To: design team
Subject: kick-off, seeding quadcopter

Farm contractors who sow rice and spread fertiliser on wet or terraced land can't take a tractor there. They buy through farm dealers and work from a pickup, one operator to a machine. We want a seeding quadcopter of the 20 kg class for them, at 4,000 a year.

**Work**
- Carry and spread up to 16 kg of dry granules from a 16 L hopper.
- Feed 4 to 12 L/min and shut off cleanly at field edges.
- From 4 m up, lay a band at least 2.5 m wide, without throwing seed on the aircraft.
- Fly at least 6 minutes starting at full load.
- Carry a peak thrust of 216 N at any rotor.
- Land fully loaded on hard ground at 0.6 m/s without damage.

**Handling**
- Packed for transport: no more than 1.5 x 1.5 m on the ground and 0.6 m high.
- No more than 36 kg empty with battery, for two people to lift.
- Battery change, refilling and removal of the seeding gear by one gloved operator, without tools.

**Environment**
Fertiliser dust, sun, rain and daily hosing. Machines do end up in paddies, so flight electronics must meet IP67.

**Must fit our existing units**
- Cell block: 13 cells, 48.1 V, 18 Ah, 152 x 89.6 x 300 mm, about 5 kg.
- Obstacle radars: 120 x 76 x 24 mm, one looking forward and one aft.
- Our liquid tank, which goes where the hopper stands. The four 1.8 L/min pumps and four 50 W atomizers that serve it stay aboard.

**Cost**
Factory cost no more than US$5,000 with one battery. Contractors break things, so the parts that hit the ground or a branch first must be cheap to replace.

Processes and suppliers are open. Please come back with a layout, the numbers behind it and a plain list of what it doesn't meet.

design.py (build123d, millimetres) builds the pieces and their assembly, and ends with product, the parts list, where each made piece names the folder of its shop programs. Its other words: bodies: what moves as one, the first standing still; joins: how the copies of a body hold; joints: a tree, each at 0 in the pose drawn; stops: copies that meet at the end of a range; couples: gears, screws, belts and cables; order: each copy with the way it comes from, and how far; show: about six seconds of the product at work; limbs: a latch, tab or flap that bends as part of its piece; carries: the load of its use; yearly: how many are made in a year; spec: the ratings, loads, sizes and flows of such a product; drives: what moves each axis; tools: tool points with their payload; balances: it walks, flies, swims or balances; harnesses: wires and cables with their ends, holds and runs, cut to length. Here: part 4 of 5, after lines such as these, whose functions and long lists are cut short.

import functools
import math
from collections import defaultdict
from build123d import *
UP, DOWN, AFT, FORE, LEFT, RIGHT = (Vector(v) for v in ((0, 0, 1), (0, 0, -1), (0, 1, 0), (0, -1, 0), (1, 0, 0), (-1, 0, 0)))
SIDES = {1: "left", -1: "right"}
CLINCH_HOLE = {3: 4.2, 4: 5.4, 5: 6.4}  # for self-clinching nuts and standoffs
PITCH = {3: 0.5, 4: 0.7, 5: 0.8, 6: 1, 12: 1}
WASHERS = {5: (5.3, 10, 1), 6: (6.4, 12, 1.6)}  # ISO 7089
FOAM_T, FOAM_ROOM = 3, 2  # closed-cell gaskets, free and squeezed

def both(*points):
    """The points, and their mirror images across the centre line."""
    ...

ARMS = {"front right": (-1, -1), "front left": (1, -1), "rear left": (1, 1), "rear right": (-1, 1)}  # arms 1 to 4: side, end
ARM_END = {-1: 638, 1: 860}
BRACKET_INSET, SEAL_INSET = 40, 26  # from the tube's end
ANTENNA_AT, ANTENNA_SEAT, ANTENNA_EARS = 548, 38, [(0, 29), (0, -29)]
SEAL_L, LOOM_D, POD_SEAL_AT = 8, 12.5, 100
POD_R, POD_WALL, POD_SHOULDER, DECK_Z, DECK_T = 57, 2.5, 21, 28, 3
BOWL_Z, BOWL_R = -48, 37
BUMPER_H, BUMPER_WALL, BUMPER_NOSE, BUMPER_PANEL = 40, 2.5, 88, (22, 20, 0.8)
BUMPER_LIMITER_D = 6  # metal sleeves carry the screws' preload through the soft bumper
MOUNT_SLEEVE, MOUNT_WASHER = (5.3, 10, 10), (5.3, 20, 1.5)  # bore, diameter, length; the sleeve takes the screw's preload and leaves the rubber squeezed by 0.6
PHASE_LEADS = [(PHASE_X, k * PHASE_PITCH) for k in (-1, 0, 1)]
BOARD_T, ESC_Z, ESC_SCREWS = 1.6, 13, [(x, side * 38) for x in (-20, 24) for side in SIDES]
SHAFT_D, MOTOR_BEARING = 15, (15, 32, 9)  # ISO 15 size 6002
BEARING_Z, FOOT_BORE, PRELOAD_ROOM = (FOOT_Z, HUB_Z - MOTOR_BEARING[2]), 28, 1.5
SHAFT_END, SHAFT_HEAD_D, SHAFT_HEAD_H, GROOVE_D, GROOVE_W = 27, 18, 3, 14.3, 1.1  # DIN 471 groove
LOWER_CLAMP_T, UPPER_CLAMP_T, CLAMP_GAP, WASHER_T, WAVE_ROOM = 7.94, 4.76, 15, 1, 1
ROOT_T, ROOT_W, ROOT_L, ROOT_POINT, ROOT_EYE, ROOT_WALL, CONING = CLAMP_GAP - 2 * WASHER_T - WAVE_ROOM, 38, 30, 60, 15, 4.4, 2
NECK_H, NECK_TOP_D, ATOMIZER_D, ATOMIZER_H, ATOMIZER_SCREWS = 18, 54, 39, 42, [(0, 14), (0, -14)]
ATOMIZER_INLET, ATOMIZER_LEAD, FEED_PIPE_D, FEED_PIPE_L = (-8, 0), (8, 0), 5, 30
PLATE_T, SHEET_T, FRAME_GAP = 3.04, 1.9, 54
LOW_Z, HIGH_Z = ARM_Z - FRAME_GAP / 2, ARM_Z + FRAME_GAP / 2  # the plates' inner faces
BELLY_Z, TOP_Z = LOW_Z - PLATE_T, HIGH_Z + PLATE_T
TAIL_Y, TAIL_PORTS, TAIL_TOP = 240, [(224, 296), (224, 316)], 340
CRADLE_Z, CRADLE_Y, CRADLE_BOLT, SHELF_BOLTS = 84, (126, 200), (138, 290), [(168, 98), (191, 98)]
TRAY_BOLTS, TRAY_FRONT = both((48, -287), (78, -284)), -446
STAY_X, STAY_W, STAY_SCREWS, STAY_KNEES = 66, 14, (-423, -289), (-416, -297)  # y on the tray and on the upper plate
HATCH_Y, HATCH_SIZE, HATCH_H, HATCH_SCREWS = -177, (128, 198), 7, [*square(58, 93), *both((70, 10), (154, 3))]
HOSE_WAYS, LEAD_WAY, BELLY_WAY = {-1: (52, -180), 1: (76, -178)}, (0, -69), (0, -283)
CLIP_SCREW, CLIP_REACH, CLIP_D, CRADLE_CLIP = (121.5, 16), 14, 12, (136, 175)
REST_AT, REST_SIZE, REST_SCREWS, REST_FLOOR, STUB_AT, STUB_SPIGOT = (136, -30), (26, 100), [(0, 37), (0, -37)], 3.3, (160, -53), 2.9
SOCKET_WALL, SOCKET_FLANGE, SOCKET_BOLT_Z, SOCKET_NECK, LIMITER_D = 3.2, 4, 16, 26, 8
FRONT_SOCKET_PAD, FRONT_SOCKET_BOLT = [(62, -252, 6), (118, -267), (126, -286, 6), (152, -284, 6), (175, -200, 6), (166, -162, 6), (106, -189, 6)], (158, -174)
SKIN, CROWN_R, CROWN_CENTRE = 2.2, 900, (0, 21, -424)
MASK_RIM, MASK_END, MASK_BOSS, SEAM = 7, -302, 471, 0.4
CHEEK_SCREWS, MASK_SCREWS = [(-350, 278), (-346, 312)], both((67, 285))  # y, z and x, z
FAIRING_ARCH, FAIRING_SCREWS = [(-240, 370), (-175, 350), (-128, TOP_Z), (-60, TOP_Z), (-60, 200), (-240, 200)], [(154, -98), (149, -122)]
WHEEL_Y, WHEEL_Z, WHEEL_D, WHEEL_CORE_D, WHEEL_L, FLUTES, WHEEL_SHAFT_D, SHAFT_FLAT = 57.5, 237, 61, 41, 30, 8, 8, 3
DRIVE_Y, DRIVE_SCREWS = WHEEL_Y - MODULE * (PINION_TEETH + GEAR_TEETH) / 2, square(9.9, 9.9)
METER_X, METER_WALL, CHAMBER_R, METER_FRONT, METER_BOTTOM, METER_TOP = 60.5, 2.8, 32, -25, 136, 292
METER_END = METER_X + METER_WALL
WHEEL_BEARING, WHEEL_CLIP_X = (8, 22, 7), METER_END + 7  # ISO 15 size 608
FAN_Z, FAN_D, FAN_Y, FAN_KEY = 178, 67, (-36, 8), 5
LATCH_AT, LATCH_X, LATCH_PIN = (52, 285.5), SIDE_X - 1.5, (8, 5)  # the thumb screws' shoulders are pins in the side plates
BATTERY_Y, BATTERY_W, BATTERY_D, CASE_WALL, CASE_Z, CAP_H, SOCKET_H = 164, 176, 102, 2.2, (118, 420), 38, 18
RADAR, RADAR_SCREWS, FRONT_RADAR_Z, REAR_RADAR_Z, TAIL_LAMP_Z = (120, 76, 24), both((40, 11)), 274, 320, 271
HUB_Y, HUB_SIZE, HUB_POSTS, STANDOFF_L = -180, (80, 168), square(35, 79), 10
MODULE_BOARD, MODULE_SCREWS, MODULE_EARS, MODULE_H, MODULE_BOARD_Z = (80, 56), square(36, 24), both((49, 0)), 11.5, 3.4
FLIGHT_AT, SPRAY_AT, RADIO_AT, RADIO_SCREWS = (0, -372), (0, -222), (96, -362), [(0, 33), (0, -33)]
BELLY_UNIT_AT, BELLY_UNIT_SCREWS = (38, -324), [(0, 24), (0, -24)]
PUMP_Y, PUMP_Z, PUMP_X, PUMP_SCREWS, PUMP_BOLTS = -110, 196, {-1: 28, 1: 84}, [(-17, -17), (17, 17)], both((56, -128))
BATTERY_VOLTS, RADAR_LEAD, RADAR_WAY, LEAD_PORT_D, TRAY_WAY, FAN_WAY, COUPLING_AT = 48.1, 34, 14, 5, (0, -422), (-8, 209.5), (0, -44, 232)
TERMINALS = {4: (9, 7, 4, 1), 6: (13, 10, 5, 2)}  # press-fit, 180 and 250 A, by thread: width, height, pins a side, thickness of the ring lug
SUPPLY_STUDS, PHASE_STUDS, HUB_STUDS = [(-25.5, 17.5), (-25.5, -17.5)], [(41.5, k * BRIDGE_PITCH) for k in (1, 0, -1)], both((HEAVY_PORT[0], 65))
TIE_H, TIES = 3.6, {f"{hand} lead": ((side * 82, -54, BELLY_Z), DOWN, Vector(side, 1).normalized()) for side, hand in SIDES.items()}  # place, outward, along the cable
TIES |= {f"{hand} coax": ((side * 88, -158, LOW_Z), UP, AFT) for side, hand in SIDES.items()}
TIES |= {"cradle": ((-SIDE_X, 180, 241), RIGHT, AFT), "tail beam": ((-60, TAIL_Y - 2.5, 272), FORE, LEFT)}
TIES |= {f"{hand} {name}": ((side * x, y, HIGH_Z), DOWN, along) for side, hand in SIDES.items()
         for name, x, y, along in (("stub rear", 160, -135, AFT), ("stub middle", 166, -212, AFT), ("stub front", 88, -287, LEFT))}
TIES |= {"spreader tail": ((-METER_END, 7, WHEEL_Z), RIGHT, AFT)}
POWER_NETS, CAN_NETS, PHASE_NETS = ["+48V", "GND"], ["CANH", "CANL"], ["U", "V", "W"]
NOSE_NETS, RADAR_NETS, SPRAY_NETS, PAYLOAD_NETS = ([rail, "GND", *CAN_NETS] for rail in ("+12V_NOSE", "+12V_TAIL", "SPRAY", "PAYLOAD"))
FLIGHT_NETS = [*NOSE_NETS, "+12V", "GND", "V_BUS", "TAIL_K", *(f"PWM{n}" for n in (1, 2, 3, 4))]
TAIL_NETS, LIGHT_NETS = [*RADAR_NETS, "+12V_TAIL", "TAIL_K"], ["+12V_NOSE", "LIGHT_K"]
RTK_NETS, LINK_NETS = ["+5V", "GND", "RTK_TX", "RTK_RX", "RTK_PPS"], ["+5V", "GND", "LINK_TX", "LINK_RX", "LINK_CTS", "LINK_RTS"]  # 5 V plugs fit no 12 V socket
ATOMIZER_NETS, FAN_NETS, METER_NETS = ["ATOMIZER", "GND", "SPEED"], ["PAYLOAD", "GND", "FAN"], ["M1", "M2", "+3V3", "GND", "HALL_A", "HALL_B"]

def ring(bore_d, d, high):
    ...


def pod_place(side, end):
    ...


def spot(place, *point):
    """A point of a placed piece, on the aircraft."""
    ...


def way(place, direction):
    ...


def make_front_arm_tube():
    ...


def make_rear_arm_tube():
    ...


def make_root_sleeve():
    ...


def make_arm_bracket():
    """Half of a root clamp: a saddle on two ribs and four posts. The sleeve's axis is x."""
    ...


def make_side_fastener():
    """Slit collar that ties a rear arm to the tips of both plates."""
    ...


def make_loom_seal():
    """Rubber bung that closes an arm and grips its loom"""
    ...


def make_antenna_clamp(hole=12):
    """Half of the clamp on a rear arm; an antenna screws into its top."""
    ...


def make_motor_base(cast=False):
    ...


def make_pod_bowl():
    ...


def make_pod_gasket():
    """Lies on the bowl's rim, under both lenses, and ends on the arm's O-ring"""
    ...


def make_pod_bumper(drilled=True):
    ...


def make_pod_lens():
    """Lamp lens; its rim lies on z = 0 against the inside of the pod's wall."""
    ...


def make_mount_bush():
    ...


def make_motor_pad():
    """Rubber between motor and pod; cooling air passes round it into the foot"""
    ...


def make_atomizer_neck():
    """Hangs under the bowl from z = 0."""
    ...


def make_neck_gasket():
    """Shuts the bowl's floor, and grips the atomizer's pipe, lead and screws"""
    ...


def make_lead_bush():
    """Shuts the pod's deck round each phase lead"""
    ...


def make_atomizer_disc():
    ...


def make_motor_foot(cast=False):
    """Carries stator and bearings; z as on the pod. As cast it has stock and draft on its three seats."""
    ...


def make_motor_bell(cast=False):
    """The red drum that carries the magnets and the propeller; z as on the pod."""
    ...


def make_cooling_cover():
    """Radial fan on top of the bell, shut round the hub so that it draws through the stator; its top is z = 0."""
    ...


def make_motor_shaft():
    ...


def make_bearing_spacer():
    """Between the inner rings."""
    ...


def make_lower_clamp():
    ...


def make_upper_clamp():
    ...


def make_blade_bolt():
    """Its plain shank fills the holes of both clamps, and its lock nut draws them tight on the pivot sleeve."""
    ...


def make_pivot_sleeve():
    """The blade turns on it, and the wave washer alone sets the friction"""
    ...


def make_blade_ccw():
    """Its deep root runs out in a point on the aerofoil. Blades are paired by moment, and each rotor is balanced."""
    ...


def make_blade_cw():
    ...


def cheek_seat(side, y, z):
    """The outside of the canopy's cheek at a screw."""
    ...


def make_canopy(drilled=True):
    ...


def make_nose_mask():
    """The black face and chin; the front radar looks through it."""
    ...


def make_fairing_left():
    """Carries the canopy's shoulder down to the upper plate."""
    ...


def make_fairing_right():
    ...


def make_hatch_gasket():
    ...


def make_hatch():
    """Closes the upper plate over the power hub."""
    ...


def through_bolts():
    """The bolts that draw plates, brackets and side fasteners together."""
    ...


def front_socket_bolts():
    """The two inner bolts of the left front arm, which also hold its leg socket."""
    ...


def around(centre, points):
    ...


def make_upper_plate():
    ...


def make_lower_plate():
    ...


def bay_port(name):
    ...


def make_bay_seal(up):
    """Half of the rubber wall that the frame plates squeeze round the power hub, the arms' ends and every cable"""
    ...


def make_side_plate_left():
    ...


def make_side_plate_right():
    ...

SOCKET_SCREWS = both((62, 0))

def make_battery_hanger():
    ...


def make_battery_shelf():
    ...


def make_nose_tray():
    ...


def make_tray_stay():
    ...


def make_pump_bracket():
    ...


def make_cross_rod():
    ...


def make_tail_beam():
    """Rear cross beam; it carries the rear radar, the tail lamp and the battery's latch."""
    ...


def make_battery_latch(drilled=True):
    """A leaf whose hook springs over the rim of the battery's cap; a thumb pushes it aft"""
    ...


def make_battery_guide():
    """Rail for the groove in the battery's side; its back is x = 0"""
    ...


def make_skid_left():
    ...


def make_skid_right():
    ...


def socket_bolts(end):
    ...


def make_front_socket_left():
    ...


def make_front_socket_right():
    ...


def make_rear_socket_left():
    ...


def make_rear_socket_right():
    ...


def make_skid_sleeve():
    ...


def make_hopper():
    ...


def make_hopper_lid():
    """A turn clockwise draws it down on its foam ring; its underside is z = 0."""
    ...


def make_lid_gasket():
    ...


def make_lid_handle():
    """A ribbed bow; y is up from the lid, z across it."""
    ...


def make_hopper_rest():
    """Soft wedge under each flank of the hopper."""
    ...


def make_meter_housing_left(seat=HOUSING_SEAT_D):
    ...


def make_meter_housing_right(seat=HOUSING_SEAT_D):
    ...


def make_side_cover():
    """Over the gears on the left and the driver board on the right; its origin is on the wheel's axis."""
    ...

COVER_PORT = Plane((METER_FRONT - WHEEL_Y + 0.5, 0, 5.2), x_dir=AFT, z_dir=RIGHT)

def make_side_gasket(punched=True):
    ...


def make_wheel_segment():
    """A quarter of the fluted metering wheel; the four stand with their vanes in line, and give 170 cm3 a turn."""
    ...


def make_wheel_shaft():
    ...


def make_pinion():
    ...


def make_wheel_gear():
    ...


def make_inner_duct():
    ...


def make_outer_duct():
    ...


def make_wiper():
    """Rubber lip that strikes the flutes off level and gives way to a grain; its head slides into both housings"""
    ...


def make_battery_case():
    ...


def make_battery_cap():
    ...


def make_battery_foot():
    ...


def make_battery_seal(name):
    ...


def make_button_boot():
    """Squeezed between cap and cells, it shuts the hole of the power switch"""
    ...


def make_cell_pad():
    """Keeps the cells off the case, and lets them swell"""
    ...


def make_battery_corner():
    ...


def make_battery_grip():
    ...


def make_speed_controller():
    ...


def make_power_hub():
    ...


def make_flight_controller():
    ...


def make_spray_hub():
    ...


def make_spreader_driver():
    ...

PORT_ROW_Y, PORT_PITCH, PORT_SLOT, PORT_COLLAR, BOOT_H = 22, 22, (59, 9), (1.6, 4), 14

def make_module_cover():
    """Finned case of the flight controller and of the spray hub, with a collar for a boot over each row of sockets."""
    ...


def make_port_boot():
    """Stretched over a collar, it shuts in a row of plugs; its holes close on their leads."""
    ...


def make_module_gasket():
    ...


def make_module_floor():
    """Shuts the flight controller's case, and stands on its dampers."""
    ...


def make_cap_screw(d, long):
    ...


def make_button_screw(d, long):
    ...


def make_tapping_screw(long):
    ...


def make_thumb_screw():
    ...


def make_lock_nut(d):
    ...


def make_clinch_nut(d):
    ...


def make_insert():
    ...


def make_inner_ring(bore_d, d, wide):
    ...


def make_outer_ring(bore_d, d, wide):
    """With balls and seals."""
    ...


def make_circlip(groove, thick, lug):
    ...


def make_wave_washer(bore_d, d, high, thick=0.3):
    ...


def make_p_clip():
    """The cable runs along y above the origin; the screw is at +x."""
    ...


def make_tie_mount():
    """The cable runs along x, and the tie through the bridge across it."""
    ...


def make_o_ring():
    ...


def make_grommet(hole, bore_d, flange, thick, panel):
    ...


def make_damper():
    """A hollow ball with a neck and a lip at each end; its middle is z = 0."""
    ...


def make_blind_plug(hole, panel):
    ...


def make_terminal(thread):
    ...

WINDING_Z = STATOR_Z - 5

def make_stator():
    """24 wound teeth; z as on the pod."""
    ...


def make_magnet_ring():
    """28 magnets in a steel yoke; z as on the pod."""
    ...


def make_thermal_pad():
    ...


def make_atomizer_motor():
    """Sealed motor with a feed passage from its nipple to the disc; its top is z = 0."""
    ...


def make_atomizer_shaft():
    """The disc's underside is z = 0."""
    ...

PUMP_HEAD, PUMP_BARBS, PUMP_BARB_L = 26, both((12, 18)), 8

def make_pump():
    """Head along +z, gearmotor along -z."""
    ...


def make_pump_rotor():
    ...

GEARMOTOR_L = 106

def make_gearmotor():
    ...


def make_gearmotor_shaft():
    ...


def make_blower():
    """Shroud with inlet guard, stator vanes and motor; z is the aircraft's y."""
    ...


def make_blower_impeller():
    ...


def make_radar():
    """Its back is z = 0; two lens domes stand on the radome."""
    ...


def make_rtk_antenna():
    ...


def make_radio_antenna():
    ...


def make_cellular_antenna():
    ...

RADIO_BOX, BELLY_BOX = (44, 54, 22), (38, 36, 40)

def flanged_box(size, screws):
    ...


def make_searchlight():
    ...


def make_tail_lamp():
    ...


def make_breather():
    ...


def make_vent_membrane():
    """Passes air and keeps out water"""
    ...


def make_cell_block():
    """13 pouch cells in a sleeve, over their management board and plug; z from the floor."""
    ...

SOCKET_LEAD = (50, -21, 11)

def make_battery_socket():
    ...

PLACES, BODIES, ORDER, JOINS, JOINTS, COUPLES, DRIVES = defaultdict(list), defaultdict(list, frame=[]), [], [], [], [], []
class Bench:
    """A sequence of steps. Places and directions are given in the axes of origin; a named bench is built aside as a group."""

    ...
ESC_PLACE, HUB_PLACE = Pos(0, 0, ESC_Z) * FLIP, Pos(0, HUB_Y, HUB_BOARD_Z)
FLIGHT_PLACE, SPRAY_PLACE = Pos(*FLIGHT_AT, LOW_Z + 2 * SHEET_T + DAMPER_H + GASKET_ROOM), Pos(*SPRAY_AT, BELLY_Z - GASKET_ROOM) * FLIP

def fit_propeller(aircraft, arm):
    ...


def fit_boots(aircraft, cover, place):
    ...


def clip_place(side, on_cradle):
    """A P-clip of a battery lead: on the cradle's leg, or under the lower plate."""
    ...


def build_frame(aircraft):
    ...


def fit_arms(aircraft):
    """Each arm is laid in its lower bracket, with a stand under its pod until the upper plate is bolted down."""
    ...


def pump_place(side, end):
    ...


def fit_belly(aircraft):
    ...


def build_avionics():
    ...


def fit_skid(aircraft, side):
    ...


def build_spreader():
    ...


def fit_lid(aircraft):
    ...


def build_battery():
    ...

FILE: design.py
def build_aircraft():
    aircraft = Bench()
    build_frame(aircraft)
    fit_belly(aircraft)
    aircraft.take(build_avionics(), FORE, 60)
    aircraft.fasten("Button screw M5x10", TRAY_BOLTS, BELLY_Z, -1)
    fit_boots(aircraft, "Module cover-2", FLIGHT_PLACE)
    fit_arms(aircraft)
    aircraft.put("Tray stay", [Pos(side * STAY_X, 0, 0) for side in SIDES], travel=70)
    aircraft.fasten("Button screw M3x6", both((STAY_X, STAY_SCREWS[0])), LOW_Z + 2 * SHEET_T, travel=50)
    aircraft.fasten("Button screw M3x5", both((STAY_X, STAY_SCREWS[1])), TOP_Z + SHEET_T)
    shared, pad = both(*front_socket_bolts()), BELLY_Z - SOCKET_FLANGE
    others = [p for p in through_bolts() if min(math.dist(p, q) for q in shared) > 1]
    aircraft.fasten("Cap screw M5x70", others, TOP_Z, travel=80)
    aircraft.fasten("Lock nut M5", others, BELLY_Z, -1)
    for side in SIDES:
        fit_skid(aircraft, side)
    aircraft.fasten("Cap screw M5x75", shared, TOP_Z, travel=85)
    aircraft.fasten("Washer M5", both(*socket_bolts(-1)), pad, -1)
    aircraft.fasten("Lock nut M5", shared, pad - WASHERS[5][2], -1)
    aircraft.fasten("Cap screw M5x12", both(FRONT_SOCKET_BOLT), pad - WASHERS[5][2], -1)
    aircraft.put("Hatch gasket", Pos(0, HATCH_Y, TOP_Z), join=("Upper plate-1", "glue"))
    aircraft.put("Hatch", Pos(0, HATCH_Y, TOP_Z + FOAM_ROOM))
    aircraft.fasten("Button screw M3x8", around((0, HATCH_Y), HATCH_SCREWS), TOP_Z + FOAM_ROOM + 2)
    aircraft.put("Nose mask", side=FORE, travel=180)
    aircraft.fasten("Cap screw M3x30", MASK_SCREWS, MASK_BOSS, on=Plane.XZ, travel=40)
    aircraft.put("Canopy", travel=130)
    for side, hand in SIDES.items():
        for y, z in CHEEK_SCREWS:
            aircraft.fasten("Button screw M4x8", [(0, 0)], 0, on=cheek_seat(side, y, z))
        aircraft.put(f"Fairing {hand}")
    aircraft.fasten("Button screw M3x5", both(*FAIRING_SCREWS), TOP_Z + SKIN, travel=60)
    aircraft.take(build_spreader(), travel=380)
    for side in SIDES:
        aircraft.fasten("Thumb screw", [LATCH_AT], side * LATCH_X, side, Plane.YZ)
        ORDER[-1] = {"put": ORDER[-1]["put"], "path": [LEFT * side * 25, AFT * 50, DOWN * 130]}
    fit_lid(aircraft)
    for arm in ARMS:
        fit_propeller(aircraft, arm)
    aircraft.take(build_battery(), travel=450)


build_aircraft()


# Wiring
# Rails: +48V from the 13S battery (200 A fuse and switch in its BMS), 130 A at rated power while sowing, over two 25 mm2 leads to the power hub.
#   Hub to each speed controller: 48 V, 32 A rated, 78 A for seconds; 47 A in each phase. SPRAY: 48 V, 3 A fuse. PAYLOAD: 48 V, 10 A fuse.
#   The hub has three 1 A converters, each with its own fuse and current limit: +12V for the flight controller alone, +12V_NOSE for radars and searchlight,
#   +12V_TAIL for rear radar and lamp; through a diode the last also backs up +12V.
#   +5V: 2 A, from the flight controller. Each board makes its own 3.3 V and has a crystal; one CAN bus at 250 kbit/s joins them all.
# Lift motors: sensorless field-oriented bridge on each speed controller, by the phase leads. Each has its own PWM throttle line in a screened cable, with CAN as the spare.
# Atomizers: on the speed controllers, behind a 3 A fuse of their own. Pod lamps: on the same boards.
# Pumps: four low-side switches on the spray hub. Gearmotor, its Hall encoder and the blower: spreader driver.
# Radars, searchlight, tail lamp, RTK receiver and data link: flight controller. There are no brakes; the battery's switch cuts all drives.
# Every board is varnished and lies in a gasketed room: pod, hub bay, module case or side cover. Leads are filled with sealant where they leave one.
# The pumps' inlet barbs take the hoses of the liquid tank when that stands in the hopper's place.

HARNESSES = []
COLOURS = {"GND": "black", "CANH": "yellow", "CANL": "green"}
SIGNAL = ("AWG26", 0.05)


def plug(board_copy, ref, **more):
    return {"board": board_copy, "ref": ref, **more}


def port(copy, at, out, by="lead", place=Location(), **more):
    """A lead or socket of a bought unit, in the axes of place."""
    return {"on": copy, "by": by, "at": spot(place, *at), "out": way(place, out), **more}


def lug(thread, n, place, stud, out, **more):
    """A ring lug under the screw of a board's terminal."""
    return port(f"Terminal M{thread}-{n}", (*stud, BOARD_T + TERMINALS[thread][1]), Vector(out).normalized(), f"ring M{thread}", place, row=way(place, UP), **more)


def boot_hole(place, column, row):
    return spot(place, column * PORT_PITCH, row * PORT_ROW_Y, MODULE_H + BOOT_H)


def grip(copy, place, at, along):
    return {"by": copy, "at": spot(place, *at), "along": way(place, along)}


def bay_grip(name):
    return {"by": "Lower bay seal-1", "at": bay_port(name), "along": AFT}


def tie(name, bundle):
    at, up, along = TIES[name]
    return {"tie": f"Tie mount-{list(TIES).index(name) + 1}", "at": Vector(at) + up * (TIE_H + bundle / 2), "along": along}


def cores(a, b, nets, power=SIGNAL, signal=SIGNAL, pins=None):
    """Pin-to-pin silicone wires, the first two of power's (size, amps); pins are those at a, if they don't count up from 1."""
    found = []
    for k, net in enumerate(nets):
        size, amps = power if k < 2 else signal
        colour = COLOURS.get(net, ("red", "blue", "white", "grey", "brown", "violet")[k % 6])
        found.append([net, f"{a}.{pins[k] if pins else k + 1}", f"{b}.{k + 1}", f"{size} silicone {colour}", amps])
    return found


def harness(name, after, ends, runs, wires=(), holds=None, cables=()):
    HARNESSES.append({"name": name, "after": after, "ends": ends, "holds": holds or {}, "runs": runs, "wires": list(wires), "cables": list(cables)})


def link(name, after, a, route, b, nets, power=SIGNAL, signal=SIGNAL, cover=None, holds=None):
    """A harness of one run."""
    run = ["a", *route, "b"]
    harness(name, after, {"a": a, "b": b}, [{"via": run, "cover": cover} if cover else run], cores("a", "b", nets, power, signal), holds)


def coax(a, b, d=1.8):
    return {"kind": "coax", "d": d, "from": a, "to": b}


def radio_port(side, across):
    """An SMA socket in the back of the RTK receiver (1) or the data link (-1)."""
    return port("RTK receiver-1" if side > 0 else "Data link-1", (side * RADIO_AT[0] + across, RADIO_AT[1] + RADIO_BOX[1] / 2, LOW_Z + 16), AFT, "SMA", keyed="coloured sleeves")


def wire_pod(n, arm):
    pod, esc = pod_place(*ARMS[arm]), f"Speed controller-{n}"
    for k, (net, stud, lead) in enumerate(zip(PHASE_NETS, PHASE_STUDS, PHASE_LEADS)):
        route = [93, spot(pod, lead[0] + 16, lead[1], 1), spot(pod, *lead, DECK_Z - 1)]
        link(f"{arm} phase {net}", f"@{arm} controller", lug(4, 5 * n - 2 + k, pod * ESC_PLACE, stud, RIGHT), route, port(f"Stator-{n}", (*lead, WINDING_Z), DOWN, place=pod), [net], ("AWG10", 47))
    link(f"{arm} atomizer", f"@{arm} drive", plug(esc, "J4", fitted_in_place=True), [125], port(f"Atomizer motor-{n}", (*ATOMIZER_LEAD, BOWL_Z - NECK_H), UP, place=pod), ATOMIZER_NETS, ("AWG24", 1.1))


def wire_arm(n, arm):
    side, end = ARMS[arm]
    pod, esc, mounted = pod_place(side, end), f"Speed controller-{n}", f"@{arm} arm"
    ends = {
        "plus": lug(4, 5 * n - 4, pod * ESC_PLACE, SUPPLY_STUDS[0], (-2, -1)),
        "minus": lug(4, 5 * n - 3, pod * ESC_PLACE, SUPPLY_STUDS[1], (-2, 1)),
        "esc bus": plug(esc, "J3"),
        "nozzle": port(f"Atomizer motor-{n}", (*ATOMIZER_INLET, BOWL_Z - NECK_H + FEED_PIPE_L), UP, "fitting", pod),
        "hub": plug("Power hub-1", f"J{2 + n}", after=mounted),
        "hub bus": plug("Power hub-1", f"J{6 + n}", after=mounted),
        "pump": port(f"Pump-{n}", (-side * end * PUMP_BARBS[0][0], PUMP_BARBS[0][1], PUMP_HEAD + PUMP_BARB_L), UP, "fitting", pump_place(side, end), after=mounted),
    }
    holds = {"root": grip(f"Loom seal-{2 * n - 1}", pod, (SEAL_INSET + SEAL_L / 2 - ARM_END[end], 0, 0), LEFT), "pod": grip(f"Loom seal-{2 * n}", pod, (SEAL_L / 2 - POD_SEAL_AT, 0, 0), LEFT)}
    grommet = (side * HOSE_WAYS[end][0], HOSE_WAYS[end][1], BELLY_Z)
    power, bus, hose = (83, 115, 180) if end > 0 else (58, 70, 150)
    runs = [["plus", 65, "pod"], ["minus", 65, "pod"], ["esc bus", 160, "pod"], ["nozzle", 121, "pod"], ["root", power, "hub"], ["root", bus, "hub bus"], ["root", hose, grommet, "pump"]]
    pairs = [[net, str(pin), str(pin), COLOURS.get(net, "white"), 0.05] for pin, net in enumerate([*CAN_NETS, f"PWM{n}>PWM", "GND"], 1)]
    cables = [{"kind": "PU hose 6x4", "d": 6, "from": "pump", "to": "nozzle"}, {"kind": "4x0.14 screened cable, two twisted pairs", "d": 4.4, "from": "hub bus", "to": "esc bus", "cores": pairs}]
    if end < 0:
        runs.append({"via": ["pod", 518, "root"], "cover": "braid"})
    else:
        for name, antenna, up in (("gnss", "RTK antenna", 1), ("radio", "Radio antenna", -1)):
            ends[name] = port(f"{antenna}-{n - 2}", (-ANTENNA_AT, 0, up * (ANTENNA_SEAT - 9)), DOWN * up, place=pod)
            ends[f"{name} port"] = radio_port(up, side * 5.5) | {"after": mounted}
            runs += [[name, 65, "mast"], ["wall", 105 if up == side else 150, f"{name} port"]]
            cables.append(coax(name, f"{name} port"))
        holds |= {"mast": {"at": spot(pod, -ANTENNA_AT - 45, 0, 0), "along": way(pod, LEFT)}, "floor": tie(f"{SIDES[side]} coax", 3), "wall": bay_grip(f"{SIDES[side]} coax")}
        runs += [{"via": ["pod", 503, "mast", 240, "root"], "cover": "braid"}, ["root", 90, "floor", 140, "wall"]]
    wires = [["+48V", "hub.2", "plus.1", "AWG10 silicone red", 32], ["GND", "hub.1", "minus.1", "AWG10 silicone black", 32]]
    harness(f"{arm} arm", f"@{arm} drive", ends, runs, wires, holds, cables)


def wire_battery(side):
    """The left lead is plus and takes the battery's bus along; the right one is minus and takes the tail's wires."""
    x, y, z = SOCKET_LEAD
    outlet, lift = (side * x, BATTERY_Y + y, CRADLE_Z + SHEET_T + z), (0, 0, CLIP_D / 2 + 1.2)
    k = list(SIDES).index(side)
    ends = {"socket": port("Battery socket-1", outlet, LEFT * side), "stud": lug(6, k + 1, HUB_PLACE, HUB_STUDS[k], AFT, mm2=25)}
    holds = {"plate": grip(f"P-clip-{k + 1}", clip_place(side, False), lift, AFT), "cradle": grip(f"P-clip-{k + 3}", clip_place(side, True), lift, AFT)}
    holds["bar"] = tie(f"{SIDES[side]} lead", CLIP_D)
    window = [(side * 82, *outlet[1:]), (side * 103, 140, 122)]
    runs = [["socket", 125, *window, "cradle"], {"via": ["cradle", 158, "plate", 79, "bar"], "cover": "braid"}, ["bar", 94, bay_port(f"{SIDES[side]} lead"), "stud"],
            ["bar", 150, (side * 30, -60, LOW_Z), bay_port("battery bus" if side > 0 else "tail"), "hub"]]
    wires = [[POWER_NETS[k], "socket.1", "stud.1", f"25 mm2 silicone {('red', 'black')[k]}", 130]]
    if side > 0:
        ends |= {"bms": port("Battery socket-1", (x - 10, BATTERY_Y - 30, outlet[2]), FORE), "hub": plug("Power hub-1", "J15")}
        runs.append(["bms", 145, (60, 126, outlet[2]), *window, "cradle"])
        wires += cores("hub", "bms", CAN_NETS)
    else:
        ends |= {"radar": port("Radar-1", (0, TAIL_Y, REAR_RADAR_Z - RADAR_LEAD), FORE, "JST GH 4"), "lamp": port("Tail lamp-1", (-25, TAIL_Y + 5, TAIL_LAMP_Z - 7), DOWN), "hub": plug("Power hub-1", "J14")}
        holds |= {"beam": tie("tail beam", 3), "leg": tie("cradle", 3)}
        runs += [["radar", 72, "beam"], ["lamp", 50, "beam"], {"via": ["beam", 100, (-100, 226, 242), "leg", 165, "plate"], "cover": "braid"}]
        wires += [*cores("hub", "radar", RADAR_NETS, ("AWG26", 0.25)), *cores("hub", "lamp", TAIL_NETS[4:], ("AWG26", 0.1), pins=(5, 6))]
    harness(f"{SIDES[side]} battery lead", "Lower bay seal-1", ends, runs, wires, holds)


def wire_avionics():
    flight, hub, low = "Flight controller-1", "Power hub-1", ("AWG26", 0.6)
    link("front radar", "@flight module", plug(flight, "J2"), [100, boot_hole(FLIGHT_PLACE, 0, -1), (*TRAY_WAY, LOW_Z)], port("Radar-2", (0, TRAY_FRONT, FRONT_RADAR_Z - RADAR_LEAD), AFT, "JST GH 4"), NOSE_NETS, low, cover="sleeve")
    for side, ref, nets, copy in ((1, "J3", RTK_NETS, "RTK receiver-1"), (-1, "J4", LINK_NETS, "Data link-1")):
        outlet = (side * (RADIO_AT[0] - RADIO_BOX[0] / 2), RADIO_AT[1] + 18, LOW_Z + 18)
        link(copy[:-2], copy, plug(flight, ref), [100, boot_hole(FLIGHT_PLACE, side, -1)], port(copy, outlet, RIGHT * side), nets, low)
    for side, ref, nets, copy in ((1, "J5", NOSE_NETS, "Terrain radar-1"), (-1, "J6", LIGHT_NETS, "Searchlight-1")):
        outlet = (side * (BELLY_UNIT_AT[0] - 10), BELLY_UNIT_AT[1] + BELLY_BOX[0] / 2, LOW_Z - 20)
        link(copy[:-2], "@avionics", plug(flight, ref), [145, boot_hole(FLIGHT_PLACE, side, 1), (side * 3, BELLY_WAY[1] - 2.5, LOW_Z)], port(copy, outlet, AFT), nets, low)
    link("flight controller", "@avionics", plug(hub, "J11"), [135, bay_port("flight"), boot_hole(FLIGHT_PLACE, 0, 1)], plug(flight, "J1"), FLIGHT_NETS, ("AWG24", 1), ("AWG26", 0.6), cover="braid")
    for side, hand in SIDES.items():
        stub = port(f"Cellular antenna-{list(SIDES).index(side) + 1}", (side * STUB_AT[0], STUB_AT[1], TOP_Z - STUB_SPIGOT), DOWN)
        holds = {where: tie(f"{hand} stub {where}", 1.2) for where in ("rear", "middle", "front")}
        route = ["stub", 100, (side * 168, -72, 300), "rear", 79, "middle", 135, (side * 152, -267, 310.5), "front", 200 if side > 0 else 75, "link"]
        harness(f"{hand} cellular antenna", "@rear right arm", {"stub": stub, "link": radio_port(-1, side * 16.5)}, [route], holds=holds, cables=[coax("stub", "link", 1.13)])


def wire_payloads():
    hub, spray, driver = "Power hub-1", "Spray hub-1", "Spreader driver-1"
    link("spray hub", "@spray module", plug(hub, "J12"), [150, bay_port("spray"), (0, BELLY_WAY[1] + 2.5, BELLY_Z), boot_hole(SPRAY_PLACE, 0, 1)], plug(spray, "J1"), SPRAY_NETS, ("AWG22", 2.2), ("AWG22", 0.05), cover="braid")
    for n, (arm, place) in enumerate(ARMS.items(), 1):
        link(f"{arm} pump", "@spray module", plug(spray, f"J{n + 1}", keyed="numbered sleeves"), [150 if place[1] < 0 else 130, boot_hole(SPRAY_PLACE, place[0], -place[1])], port(f"Pump-{n}", (0, 26.5, 10), AFT, place=pump_place(*place)), ["SPRAY", f"PUMP{n}"], ("AWG24", 0.6))
    power, signal, coupling = ("AWG18", 5.8), ("AWG20", 0.05), {"by": "Superseal 4", "at": COUPLING_AT, "row": UP}
    link("gearmotor", driver, plug(driver, "J2"), [45], port("Gearmotor-1", (METER_X - GEARMOTOR_L, DRIVE_Y - 11, WHEEL_Z), RIGHT), METER_NETS, ("AWG24", 1))
    link("blower", driver, plug(driver, "J3", fitted_in_place=True), [80, (-METER_END, *FAN_WAY)], port("Blower-1", (-FAN_D / 2, -8, FAN_Z), RIGHT), FAN_NETS, ("AWG20", 5.2), ("AWG22", 0.05))
    notch = (-METER_END - COVER_PORT.origin.Z, METER_FRONT + 1.5, WHEEL_Z)
    link("spreader tail", driver, plug(driver, "J1", out=(LEFT + FORE).normalized()), [19, "relief", 100, notch], coupling | {"out": RIGHT, "mates": "payload.b", "after": "@spreader"}, PAYLOAD_NETS, power, signal, "braid", {"relief": tie("spreader tail", 5.7)})
    link("payload", "Lower bay seal-1", plug(hub, "J13"), [130, bay_port("payload"), (4, LEAD_WAY[1], BELLY_Z)], coupling | {"out": LEFT, "mates": "spreader tail.b", "after": "@spreader"}, PAYLOAD_NETS, power, signal, "braid")


def wire_aircraft():
    for n, arm in enumerate(ARMS, 1):
        wire_pod(n, arm)
        wire_arm(n, arm)
    for side in SIDES:
        wire_battery(side)
    wire_avionics()
    wire_payloads()


wire_aircraft()


def copies(name, piece):
    return [place * piece for place in PLACES[name]]


if __name__ == "__main__":
    assembly = Compound(children=[
        *copies("Lower plate", make_lower_plate()),  # Lower plate
        *copies("Upper plate", make_upper_plate()),  # Upper plate
        *copies("Side plate left", make_side_plate_left()),  # Side plate left
        *copies("Side plate right", make_side_plate_right()),  # Side plate right
        *copies("Cross rod", make_cross_rod()),  # Cross rod
        *copies("Tail beam", make_tail_beam()),  # Tail beam
        *copies("Battery hanger", make_battery_hanger()),  # Battery hanger
        *copies("Battery shelf", make_battery_shelf()),  # Battery shelf
        *copies("Battery guide", make_battery_guide()),  # Battery guide
        *copies("Battery latch", make_battery_latch()),  # Battery latch
        *copies("Nose tray", make_nose_tray()),  # Nose tray
        *copies("Tray stay", make_tray_stay()),  # Tray stay
        *copies("Pump bracket", make_pump_bracket()),  # Pump bracket
        *copies("Arm bracket", make_arm_bracket()),  # Arm bracket
        *copies("Side fastener", make_side_fastener()),  # Side fastener
        *copies("Root sleeve", make_root_sleeve()),  # Root sleeve
        *copies("Loom seal", make_loom_seal()),  # Loom seal
        *copies("Lower bay seal", make_bay_seal(-1)),  # Lower bay seal
        *copies("Upper bay seal", make_bay_seal(1)),  # Upper bay seal
        *copies("Antenna clamp", make_antenna_clamp()),  # Antenna clamp
        *copies("Motor base", make_motor_base()),  # Motor base
        *copies("Pod bowl", make_pod_bowl()),  # Pod bowl
        *copies("Pod bumper", make_pod_bumper()),  # Pod bumper
        *copies("Pod lens", make_pod_lens()),  # Pod lens
        *copies("Pod gasket", make_pod_gasket()),  # Pod gasket
        *copies("Neck gasket", make_neck_gasket()),  # Neck gasket
        *copies("Lead bush", make_lead_bush()),  # Lead bush
        *copies("Mount bush", make_mount_bush()),  # Mount bush
        *copies("Motor pad", make_motor_pad()),  # Motor pad
        *copies("Atomizer neck", make_atomizer_neck()),  # Atomizer neck
        *copies("Atomizer disc", make_atomizer_disc()),  # Atomizer disc
        *copies("Motor foot", make_motor_foot()),  # Motor foot
        *copies("Motor bell", make_motor_bell()),  # Motor bell
        *copies("Cooling cover", make_cooling_cover()),  # Cooling cover
        *copies("Motor shaft", make_motor_shaft()),  # Motor shaft
        *copies("Bearing spacer", make_bearing_spacer()),  # Bearing spacer
        *copies("Lower clamp", make_lower_clamp()),  # Lower clamp
        *copies("Upper clamp", make_upper_clamp()),  # Upper clamp
        *copies("Blade bolt", make_blade_bolt()),  # Blade bolt
        *copies("Pivot sleeve", make_pivot_sleeve()),  # Pivot sleeve
        *copies("Blade CCW", make_blade_ccw()),  # Blade CCW
        *copies("Blade CW", make_blade_cw()),  # Blade CW
        *copies("Canopy", make_canopy()),  # Canopy
        *copies("Nose mask", make_nose_mask()),  # Nose mask
        *copies("Fairing left", make_fairing_left()),  # Fairing left
        *copies("Fairing right", make_fairing_right()),  # Fairing right
        *copies("Hatch", make_hatch()),  # Hatch
        *copies("Hatch gasket", make_hatch_gasket()),  # Hatch gasket
        *copies("Skid left", make_skid_left()),  # Skid left
        *copies("Skid right", make_skid_right()),  # Skid right
        *copies("Skid sleeve", make_skid_sleeve()),  # Skid sleeve
        *copies("Front socket left", make_front_socket_left()),  # Front socket left
        *copies("Front socket right", make_front_socket_right()),  # Front socket right
        *copies("Rear socket left", make_rear_socket_left()),  # Rear socket left
        *copies("Rear socket right", make_rear_socket_right()),  # Rear socket right
        *copies("Hopper", make_hopper()),  # Hopper
        *copies("Hopper lid", make_hopper_lid()),  # Hopper lid
        *copies("Lid gasket", make_lid_gasket()),  # Lid gasket
        *copies("Lid handle", make_lid_handle()),  # Lid handle
        *copies("Hopper rest", make_hopper_rest()),  # Hopper rest
        *copies("Meter housing left", make_meter_housing_left()),  # Meter housing left
        *copies("Meter housing right", make_meter_housing_right()),  # Meter housing right
        *copies("Side cover", make_side_cover()),  # Side cover
        *copies("Side gasket", make_side_gasket()),  # Side gasket
        *copies("Wheel segment", make_wheel_segment()),  # Wheel segment
        *copies("Wheel shaft", make_wheel_shaft()),  # Wheel shaft
        *copies("Pinion", make_pinion()),  # Pinion
        *copies("Wheel gear", make_wheel_gear()),  # Wheel gear
        *copies("Inner duct", make_inner_duct()),  # Inner duct
        *copies("Outer duct", make_outer_duct()),  # Outer duct
        *copies("Wiper", make_wiper()),  # Wiper
        *copies("Battery case", make_battery_case()),  # Battery case
        *copies("Battery cap", make_battery_cap()),  # Battery cap
        *copies("Battery foot", make_battery_foot()),  # Battery foot
        *copies("Cell pad", make_cell_pad()),  # Cell pad
        *copies("Battery corner", make_battery_corner()),  # Battery corner
        *copies("Battery grip", make_battery_grip()),  # Battery grip
        *copies("Case gasket", make_battery_seal("Case gasket")),  # Case gasket
        *copies("Plug gasket", make_battery_seal("Plug gasket")),  # Plug gasket
        *copies("Socket seal", make_battery_seal("Socket seal")),  # Socket seal
        *copies("Button boot", make_button_boot()),  # Button boot
        *copies("Module cover", make_module_cover()),  # Module cover
        *copies("Module floor", make_module_floor()),  # Module floor
        *copies("Module gasket", make_module_gasket()),  # Module gasket
        *copies("Port boot", make_port_boot()),  # Port boot
        *copies("Speed controller", make_speed_controller()),  # Speed controller
        *copies("Power hub", make_power_hub()),  # Power hub
        *copies("Flight controller", make_flight_controller()),  # Flight controller
        *copies("Spray hub", make_spray_hub()),  # Spray hub
        *copies("Spreader driver", make_spreader_driver()),  # Spreader driver
        *copies("Front arm tube", make_front_arm_tube()),  # Front arm tube
        *copies("Rear arm tube", make_rear_arm_tube()),  # Rear arm tube
        *copies("Stator", make_stator()),  # Stator
        *copies("Magnet ring", make_magnet_ring()),  # Magnet ring
        *copies("Motor bearing outer", make_outer_ring(*MOTOR_BEARING)),  # Motor bearing outer
        *copies("Motor bearing inner", make_inner_ring(*MOTOR_BEARING)),  # Motor bearing inner
        *copies("Wheel bearing outer", make_outer_ring(*WHEEL_BEARING)),  # Wheel bearing outer
        *copies("Wheel bearing inner", make_inner_ring(*WHEEL_BEARING)),  # Wheel bearing inner
        *copies("Circlip 15", make_circlip(GROOVE_D, 1, 3.6)),  # Circlip 15
        *copies("Circlip 8", make_circlip(7.6, 0.8, 3.2)),  # Circlip 8
        *copies("Circlip 4", make_circlip(3.8, 0.4, 2.2)),  # Circlip 4
        *copies("O-ring", make_o_ring()),  # O-ring
        *copies("Wave washer", make_wave_washer(27, 31.5, PRELOAD_ROOM)),  # Wave washer
        *copies("Thermal pad", make_thermal_pad()),  # Thermal pad
        *copies("Atomizer motor", make_atomizer_motor()),  # Atomizer motor
        *copies("Atomizer shaft", make_atomizer_shaft()),  # Atomizer shaft
        *copies("Pump", make_pump()),  # Pump
        *copies("Pump rotor", make_pump_rotor()),  # Pump rotor
        *copies("Gearmotor", make_gearmotor()),  # Gearmotor
        *copies("Gearmotor shaft", make_gearmotor_shaft()),  # Gearmotor shaft
        *copies("Blower", make_blower()),  # Blower
        *copies("Blower impeller", make_blower_impeller()),  # Blower impeller
        *copies("Radar", make_radar()),  # Radar
        *copies("Terrain radar", flanged_box(BELLY_BOX, BELLY_UNIT_SCREWS)),  # Terrain radar
        *copies("Searchlight", make_searchlight()),  # Searchlight
        *copies("RTK receiver", flanged_box(RADIO_BOX, RADIO_SCREWS)),  # RTK receiver
        *copies("Data link", flanged_box(RADIO_BOX, RADIO_SCREWS)),  # Data link
        *copies("RTK antenna", make_rtk_antenna()),  # RTK antenna
        *copies("Radio antenna", make_radio_antenna()),  # Radio antenna
        *copies("Cellular antenna", make_cellular_antenna()),  # Cellular antenna
        *copies("Tail lamp", make_tail_lamp()),  # Tail lamp
        *copies("Cell block", make_cell_block()),  # Cell block
        *copies("Battery socket", make_battery_socket()),  # Battery socket
        *copies("Breather", make_breather()),  # Breather
        *copies("Vent membrane", make_vent_membrane()),  # Vent membrane
        *copies("Small grommet", make_grommet(12, 8, 15, 1.5, 2)),  # Small grommet
        *copies("Grommet", make_grommet(16, 12, 19, 1.5, PLATE_T)),  # Grommet
        *copies("Hose grommet", make_grommet(10, 6, 13, 1.5, PLATE_T)),  # Hose grommet
        *copies("Blind plug", make_blind_plug(LEAD_PORT_D, 2)),  # Blind plug
        *copies("Damper", make_damper()),  # Damper
        *copies("P-clip", make_p_clip()),  # P-clip
        *copies("Blade washer", ring(ROOT_EYE, 28, WASHER_T)),  # Blade washer
        *copies("Blade spring", make_wave_washer(15.8, 22, WAVE_ROOM + 0.1)),  # Blade spring
        *copies("Mount washer", ring(*MOUNT_WASHER)),  # Mount washer
        *copies("Mount sleeve", ring(*MOUNT_SLEEVE)),  # Mount sleeve
        *copies("Washer M5", ring(*WASHERS[5])),  # Washer M5
        *copies("Washer M6", ring(*WASHERS[6])),  # Washer M6
        *copies("Clamp spacer", ring(4.3, 8, CLAMP_GAP)),  # Clamp spacer
        *copies("Limiter", ring(5.3, LIMITER_D, SOCKET_FLANGE)),  # Limiter
        *copies("Bumper limiter", ring(4.3, BUMPER_LIMITER_D, BUMPER_WALL)),  # Bumper limiter

        *copies("Standoff", ring(3, CLINCH_HOLE[3], STANDOFF_L)),  # Standoff
        *copies("Terminal M4", make_terminal(4)),  # Terminal M4
        *copies("Terminal M6", make_terminal(6)),  # Terminal M6
        *copies("Thumb screw", make_thumb_screw()),  # Thumb screw
        *copies("Insert M5", make_insert()),  # Insert M5
        *copies("Clinch nut M3", make_clinch_nut(3)),  # Clinch nut M3
        *copies("Clinch nut M4", make_clinch_nut(4)),  # Clinch nut M4
        *copies("Clinch nut M5", make_clinch_nut(5)),  # Clinch nut M5
        *copies("Lock nut M4", make_lock_nut(4)),  # Lock nut M4
        *copies("Lock nut M5", make_lock_nut(5)),  # Lock nut M5
        *copies("Lock nut M6", make_lock_nut(6)),  # Lock nut M6
        *copies("Tie mount", make_tie_mount()),  # Tie mount
        *copies("Button screw M3x5", make_button_screw(3, 5)),  # Button screw M3x5
        *copies("Button screw M3x6", make_button_screw(3, 6)),  # Button screw M3x6
        *copies("Button screw M3x8", make_button_screw(3, 8)),  # Button screw M3x8
        *copies("Button screw M3x12", make_button_screw(3, 12)),  # Button screw M3x12
        *copies("Button screw M4x6", make_button_screw(4, 6)),  # Button screw M4x6
        *copies("Button screw M4x8", make_button_screw(4, 8)),  # Button screw M4x8
        *copies("Button screw M4x10", make_button_screw(4, 10)),  # Button screw M4x10
        *copies("Button screw M4x12", make_button_screw(4, 12)),  # Button screw M4x12
        *copies("Button screw M4x30", make_button_screw(4, 30)),  # Button screw M4x30
        *copies("Button screw M5x10", make_button_screw(5, 10)),  # Button screw M5x10
        *copies("Button screw M5x12", make_button_screw(5, 12)),  # Button screw M5x12
        *copies("Button screw M5x20", make_button_screw(5, 20)),  # Button screw M5x20
        *copies("Button screw M5x40", make_button_screw(5, 40)),  # Button screw M5x40
        *copies("Cap screw M6x10", make_cap_screw(6, 10)),  # Cap screw M6x10
        *copies("Cap screw M3x8", make_cap_screw(3, 8)),  # Cap screw M3x8
        *copies("Cap screw M3x30", make_cap_screw(3, 30)),  # Cap screw M3x30
        *copies("Cap screw M4x16", make_cap_screw(4, 16)),  # Cap screw M4x16
        *copies("Cap screw M4x40", make_cap_screw(4, 40)),  # Cap screw M4x40
        *copies("Cap screw M5x12", make_cap_screw(5, 12)),  # Cap screw M5x12
        *copies("Cap screw M5x20", make_cap_screw(5, 20)),  # Cap screw M5x20
        *copies("Cap screw M5x70", make_cap_screw(5, 70)),  # Cap screw M5x70
        *copies("Cap screw M5x75", make_cap_screw(5, 75)),  # Cap screw M5x75
        *copies("Tapping screw 2.9x6.5", make_tapping_screw(6.5)),  # Tapping screw 2.9x6.5
        *copies("Tapping screw 2.9x9.5", make_tapping_screw(9.5)),  # Tapping screw 2.9x9.5
    ])


def made(folder, material, finish):
    return {"folder": folder, "material": material, "finish": finish}


def unit(name, finish, grams, **more):
    return {"bought": name, "finish": finish, "grams": grams, **more}


def tapped(d, points, z0, z1, male=False):
    return [{"male": male, "d": d, "pitch": PITCH[d], "from": [x, y, z0], "to": [x, y, z1]} for x, y in points]


def running(turns):
    """The rotors after so many turns, each in its own sense."""
    return {f"{arm} rotor": 360 * turns * side * end for arm, (side, end) in ARMS.items()}


ANTENNA_STUD = tapped(12, [(0, 0)], 0, -9, True)
BLADE_FOLDS = [f"{arm} blade {letter}" for arm in ARMS for letter in "ab"]

product = {
    "name": "Agricultural seeding quadcopter",
    "yearly": 4000,
    "pieces": {
        "Lower plate": made("lower_plate", "aluminium 6061-T6", "black anodised"),
        "Upper plate": made("upper_plate", "aluminium 6061-T6", "dark grey anodised"),
        "Side plate left": made("side_plate_left", "aluminium 6061-T6", "black anodised"),  # bent in T4, then aged
        "Side plate right": made("side_plate_right", "aluminium 6061-T6", "black anodised"),
        "Cross rod": made("cross_rod", "aluminium 6061-T6", "black anodised"),
        "Tail beam": made("tail_beam", "aluminium 6063-T6", "black anodised"),
        "Battery hanger": made("battery_hanger", "aluminium 5052-H32", "black anodised"),
        "Battery shelf": made("battery_shelf", "aluminium 5052-H32", "black anodised"),
        "Battery guide": made("battery_guide", "acetal (POM)", "black plastic"),
        "Battery latch": made("battery_latch", "PA6-GF30", "black plastic"),
        "Nose tray": made("nose_tray", "aluminium 5052-H32", "black anodised"),
        "Tray stay": made("tray_stay", "aluminium 5052-H32", "black anodised"),
        "Pump bracket": made("pump_bracket", "aluminium 5052-H32", "black anodised"),
        "Arm bracket": made("arm_bracket", "aluminium A380", "black paint"),
        "Side fastener": made("side_fastener", "aluminium 6061-T6", "black anodised"),
        "Root sleeve": made("root_sleeve", "aluminium 6061-T6", "black anodised"),
        "Loom seal": made("loom_seal", "rubber EPDM", "black rubber"),
        "Lower bay seal": made("lower_bay_seal", "rubber EPDM", "black rubber"),
        "Upper bay seal": made("upper_bay_seal", "rubber EPDM", "black rubber"),
        "Antenna clamp": made("antenna_clamp", "PA6-GF30", "black plastic"),
        "Motor base": made("motor_base", "aluminium A380", "#d01a2c paint"),
        "Pod bowl": made("pod_bowl", "aluminium A380", "#d01a2c paint"),
        "Pod bumper": made("pod_bumper", "TPU", "black plastic"),
        "Pod lens": made("pod_lens", "PC", "#5cf08c plastic"),
        "Pod gasket": made("pod_gasket", "rubber EPDM", "black rubber"),
        "Neck gasket": made("neck_gasket", "rubber EPDM", "black rubber"),
        "Lead bush": made("lead_bush", "rubber EPDM", "black rubber"),
        "Mount bush": made("mount_bush", "rubber EPDM", "black rubber"),
        "Motor pad": made("motor_pad", "rubber EPDM", "black rubber"),
        "Atomizer neck": made("atomizer_neck", "PA6-GF30", "black plastic"),
        "Atomizer disc": made("atomizer_disc", "acetal (POM)", "black plastic"),
        "Motor foot": made("motor_foot", "aluminium A380", "#d01a2c paint"),
        "Motor bell": made("motor_bell", "aluminium A380", "#d01a2c paint"),
        "Cooling cover": made("cooling_cover", "PA6-GF30", "#dc1c34 plastic"),
        "Motor shaft": made("motor_shaft", "stainless steel 303", "stainless steel"),
        "Bearing spacer": made("bearing_spacer", "aluminium 6061-T6", "aluminium"),
        "Lower clamp": made("lower_clamp", "aluminium 6061-T6", "black anodised"),
        "Upper clamp": made("upper_clamp", "aluminium 6061-T6", "black anodised"),
        "Blade bolt": made("blade_bolt", "bolt steel 23MnB4", "zinc steel"),
        "Pivot sleeve": made("pivot_sleeve", "stainless steel 303", "stainless steel"),
        "Blade CCW": made("blade_ccw", "PA6-GF30", "#45454d plastic"),
        "Blade CW": made("blade_cw", "PA6-GF30", "#45454d plastic"),
        "Canopy": made("canopy", "PC-ABS", "#dc1c34 plastic"),
        "Nose mask": made("nose_mask", "PC-ABS", "black plastic"),
        "Fairing left": made("fairing_left", "PC-ABS", "black plastic"),
        "Fairing right": made("fairing_right", "PC-ABS", "black plastic"),
        "Hatch": made("hatch", "PC-ABS", "grey plastic"),
        "Hatch gasket": made("hatch_gasket", "foam", "black rubber"),
        "Skid left": made("skid_left", "aluminium 6061-T6", "black paint"),
        "Skid right": made("skid_right", "aluminium 6061-T6", "black paint"),
        "Skid sleeve": made("skid_sleeve", "rubber EPDM", "black rubber"),
        "Front socket left": made("front_socket_left", "PA6-GF30", "black plastic"),
        "Front socket right": made("front_socket_right", "PA6-GF30", "black plastic"),
        "Rear socket left": made("rear_socket_left", "PA6-GF30", "black plastic"),
        "Rear socket right": made("rear_socket_right", "PA6-GF30", "black plastic"),
        "Hopper": made("hopper", "HDPE", "white plastic"),
        "Hopper lid": made("hopper_lid", "PP-GF30", "white plastic"),
        "Lid gasket": made("lid_gasket", "foam", "black rubber"),
        "Lid handle": made("lid_handle", "PP", "white plastic"),
        "Hopper rest": made("hopper_rest", "TPU", "black plastic"),
        "Meter housing left": made("meter_housing_left", "PA6-GF30", "black plastic"),
        "Meter housing right": made("meter_housing_right", "PA6-GF30", "black plastic"),
        "Side cover": made("side_cover", "PA6-GF30", "black plastic"),
        "Side gasket": made("side_gasket", "rubber EPDM", "black rubber"),
        "Wheel segment": made("wheel_segment", "acetal (POM)", "white plastic"),
        "Wheel shaft": made("wheel_shaft", "stainless steel 303", "stainless steel"),
        "Pinion": made("pinion", "stainless steel 304", "stainless steel"),
        "Wheel gear": made("wheel_gear", "aluminium 6061-T6", "dark grey anodised"),
        "Inner duct": made("inner_duct", "PP", "black plastic"),
        "Outer duct": made("outer_duct", "PP", "black plastic"),
        "Wiper": made("wiper", "rubber NBR", "black rubber"),
        "Battery case": made("battery_case", "aluminium 6063-T6", "black anodised"),
        "Battery cap": made("battery_cap", "PC-ABS V0", "light grey plastic"),
        "Battery foot": made("battery_foot", "PC-ABS V0", "black plastic"),
        "Cell pad": made("cell_pad", "foam", "black rubber"),
        "Battery corner": made("battery_corner", "rubber NBR", "black rubber"),
        "Battery grip": made("battery_grip", "PA6-GF30", "black plastic"),
        "Case gasket": made("case_gasket", "rubber EPDM", "black rubber"),
        "Plug gasket": made("plug_gasket", "rubber EPDM", "black rubber"),
        "Socket seal": made("socket_seal", "foam", "black rubber"),
        "Button boot": made("button_boot", "rubber EPDM", "black rubber"),
        "Module cover": made("module_cover", "aluminium A380", "aluminium"),
        "Module floor": made("module_floor", "aluminium 5052-H32", "black anodised"),
        "Module gasket": made("module_gasket", "rubber EPDM", "black rubber"),
        "Port boot": made("port_boot", "rubber EPDM", "black rubber"),
        "Speed controller": made("speed_controller", "FR4", "green"),
        "Power hub": made("power_hub", "FR4", "green"),
        "Flight controller": made("flight_controller", "FR4", "green"),
        "Spray hub": made("spray_hub", "FR4", "green"),
        "Spreader driver": made("spreader_driver", "FR4", "green"),
        "Front arm tube": unit("carbon and glass fibre tube 42 x 2 x 604, drilled", "#1c1e26 plastic", 260, material="carbon fibre"),
        "Rear arm tube": unit("carbon and glass fibre tube 42 x 2 x 826, drilled", "#1c1e26 plastic", 355, material="carbon fibre"),
        "Stator": unit("frameless outrunner motor 80 x 30, 48 V 1500 W, 85 rpm/V", "copper", 790),
        "Magnet ring": unit("frameless outrunner motor 80 x 30, 48 V 1500 W, 85 rpm/V", "steel", 390),
        "Motor bearing outer": {"bought": "BEARING 6002"},
        "Motor bearing inner": {"bought": "BEARING 6002"},
        "Wheel bearing outer": {"bought": "BEARING 608"},  # stainless and sealed
        "Wheel bearing inner": {"bought": "BEARING 608"},
        "Circlip 15": unit("shaft circlip DIN 471 15 x 1, groove 14.3 x 1.1", "blackened spring steel", 0.7, material="spring steel", flexible=True),
        "Circlip 8": unit("shaft circlip DIN 471 8 x 0.8, groove 7.6 x 0.9", "blackened spring steel", 0.2, material="spring steel", flexible=True),
        "Circlip 4": unit("shaft circlip DIN 471 4 x 0.4, groove 3.8 x 0.5", "stainless steel", 0.04, material="stainless spring steel 301", flexible=True),
        "O-ring": {"bought": "ORING 42x1.5"},
        "Wave washer": unit("wave spring washer 31.5 x 27 x 0.3, free height 3, 60 N at 1.5", "bright steel", 0.5, material="spring steel", flexible=True),
        "Thermal pad": unit("thermal pad 30 x 1.5, self-adhesive", "grey rubber", 2, material="silicone"),
        "Atomizer motor": unit("centrifugal atomizer, sealed brushless motor with driver, 48 V 50 W, 16000 rpm", "aluminium", 135, threads=tapped(3, ATOMIZER_SCREWS, 0, -11)),
        "Atomizer shaft": unit("centrifugal atomizer, sealed brushless motor with driver, 48 V 50 W, 16000 rpm", "stainless steel", 3),
        "Pump": unit("peristaltic pump with gear motor, 42 V 25 W, 1.8 L/min", "black plastic", 250, threads=tapped(3, PUMP_SCREWS, 0, 8)),
        "Pump rotor": unit("peristaltic pump with gear motor, 42 V 25 W, 1.8 L/min", "grey plastic", 20),
        "Gearmotor": unit("sealed gear motor 36 mm, planetary 51:1, with Hall encoder, 24 V 24 W, 110 rpm, 1.5 N m", "steel", 410, threads=tapped(3, DRIVE_SCREWS, 0, -7)),
        "Gearmotor shaft": unit("sealed gear motor 36 mm, planetary 51:1, with Hall encoder, 24 V 24 W, 110 rpm, 1.5 N m", "steel", 11),
        "Blower": unit("ducted fan 64 mm, brushless motor with driver and inlet guard, 48 V 250 W", "black plastic", 125),
        "Blower impeller": unit("ducted fan 64 mm, brushless motor with driver and inlet guard, 48 V 250 W", "black plastic", 12),
        "Radar": unit("obstacle radar 24 GHz, 12 V 3 W, CAN, IP67", "#a9adb8 plastic", 190, threads=tapped(4, RADAR_SCREWS, 0, 8)),
        "Terrain radar": unit("terrain radar 0.5 to 30 m, 12 V 2 W, CAN, IP67", "black plastic", 75),
        "Searchlight": unit("LED searchlight 12 V 6 W, IP67", "black plastic", 70),
        "RTK receiver": unit("dual-antenna RTK receiver module, 5 V 2 W", "aluminium", 85),
        "Data link": unit("data link module 2.4/5.8 GHz and 4G, 5 V 3 W", "aluminium", 85),
        "RTK antenna": unit("helical GNSS antenna with M12 stud and lead", "black plastic", 55, threads=ANTENNA_STUD),
        "Radio antenna": unit("2.4/5.8 GHz antenna with M12 stud and lead", "black plastic", 25, threads=ANTENNA_STUD),
        "Cellular antenna": unit("4G stub antenna with adhesive base and lead", "black plastic", 8),
        "Tail lamp": unit("LED status lamp 12 V 1 W, self-adhesive, IP67", "white plastic", 10),
        "Cell block": unit("lithium polymer battery 13S 48.1 V 18 Ah, in an insulating sleeve, with BMS protection, thermistor, 200 A fuse, power switch and plug", "grey plastic", 5000),
        "Battery socket": unit("battery socket 60 V 200 A, with leads", "black plastic", 130, threads=tapped(4, SOCKET_SCREWS, 0, 10)),
        "Breather": unit("snap-in breather plug for an 8 mm hole", "white plastic", 2, material="TPE"),
        "Vent membrane": unit("self-adhesive ePTFE vent, 10 across, for a 5 mm hole, IP67", "white plastic", 0.03, material="PTFE"),
        "Small grommet": unit("rubber grommet for a 12 mm hole, 12 x 8, 2 mm panel", "black rubber", 0.6, material="rubber", flexible=True),
        "Grommet": unit("rubber grommet for a 16 mm hole, 16 x 12, 3 mm panel", "black rubber", 1, material="rubber"),
        "Hose grommet": unit("rubber grommet for a 10 mm hole, 10 x 6, 3 mm panel", "black rubber", 0.6, material="rubber"),
        "Blind plug": unit("rubber blind plug for a 5 mm hole", "black rubber", 0.15, material="rubber"),
        "Damper": unit("snap-in silicone damping ball 13 x 10, for 6 mm holes, 50 g", "grey rubber", 0.9, material="silicone"),
        "P-clip": unit("nylon P-clip 12 mm, 10 wide, M4, black", "black plastic", 0.95, material="PA6", flexible=True),
        "Blade washer": unit("plastic washer M14, 15 x 28 x 1, thin, nylon", "white plastic", 0.5, material="PA6"),
        "Blade spring": unit("wave spring washer 22 x 15.8 x 0.3, free height 2, 60 N at 1", "stainless steel", 0.45, material="stainless spring steel 301", flexible=True),
        "Mount washer": unit("stainless penny washer M5, 5.3 x 20 x 1.5", "stainless steel", 3.5, material="stainless steel"),
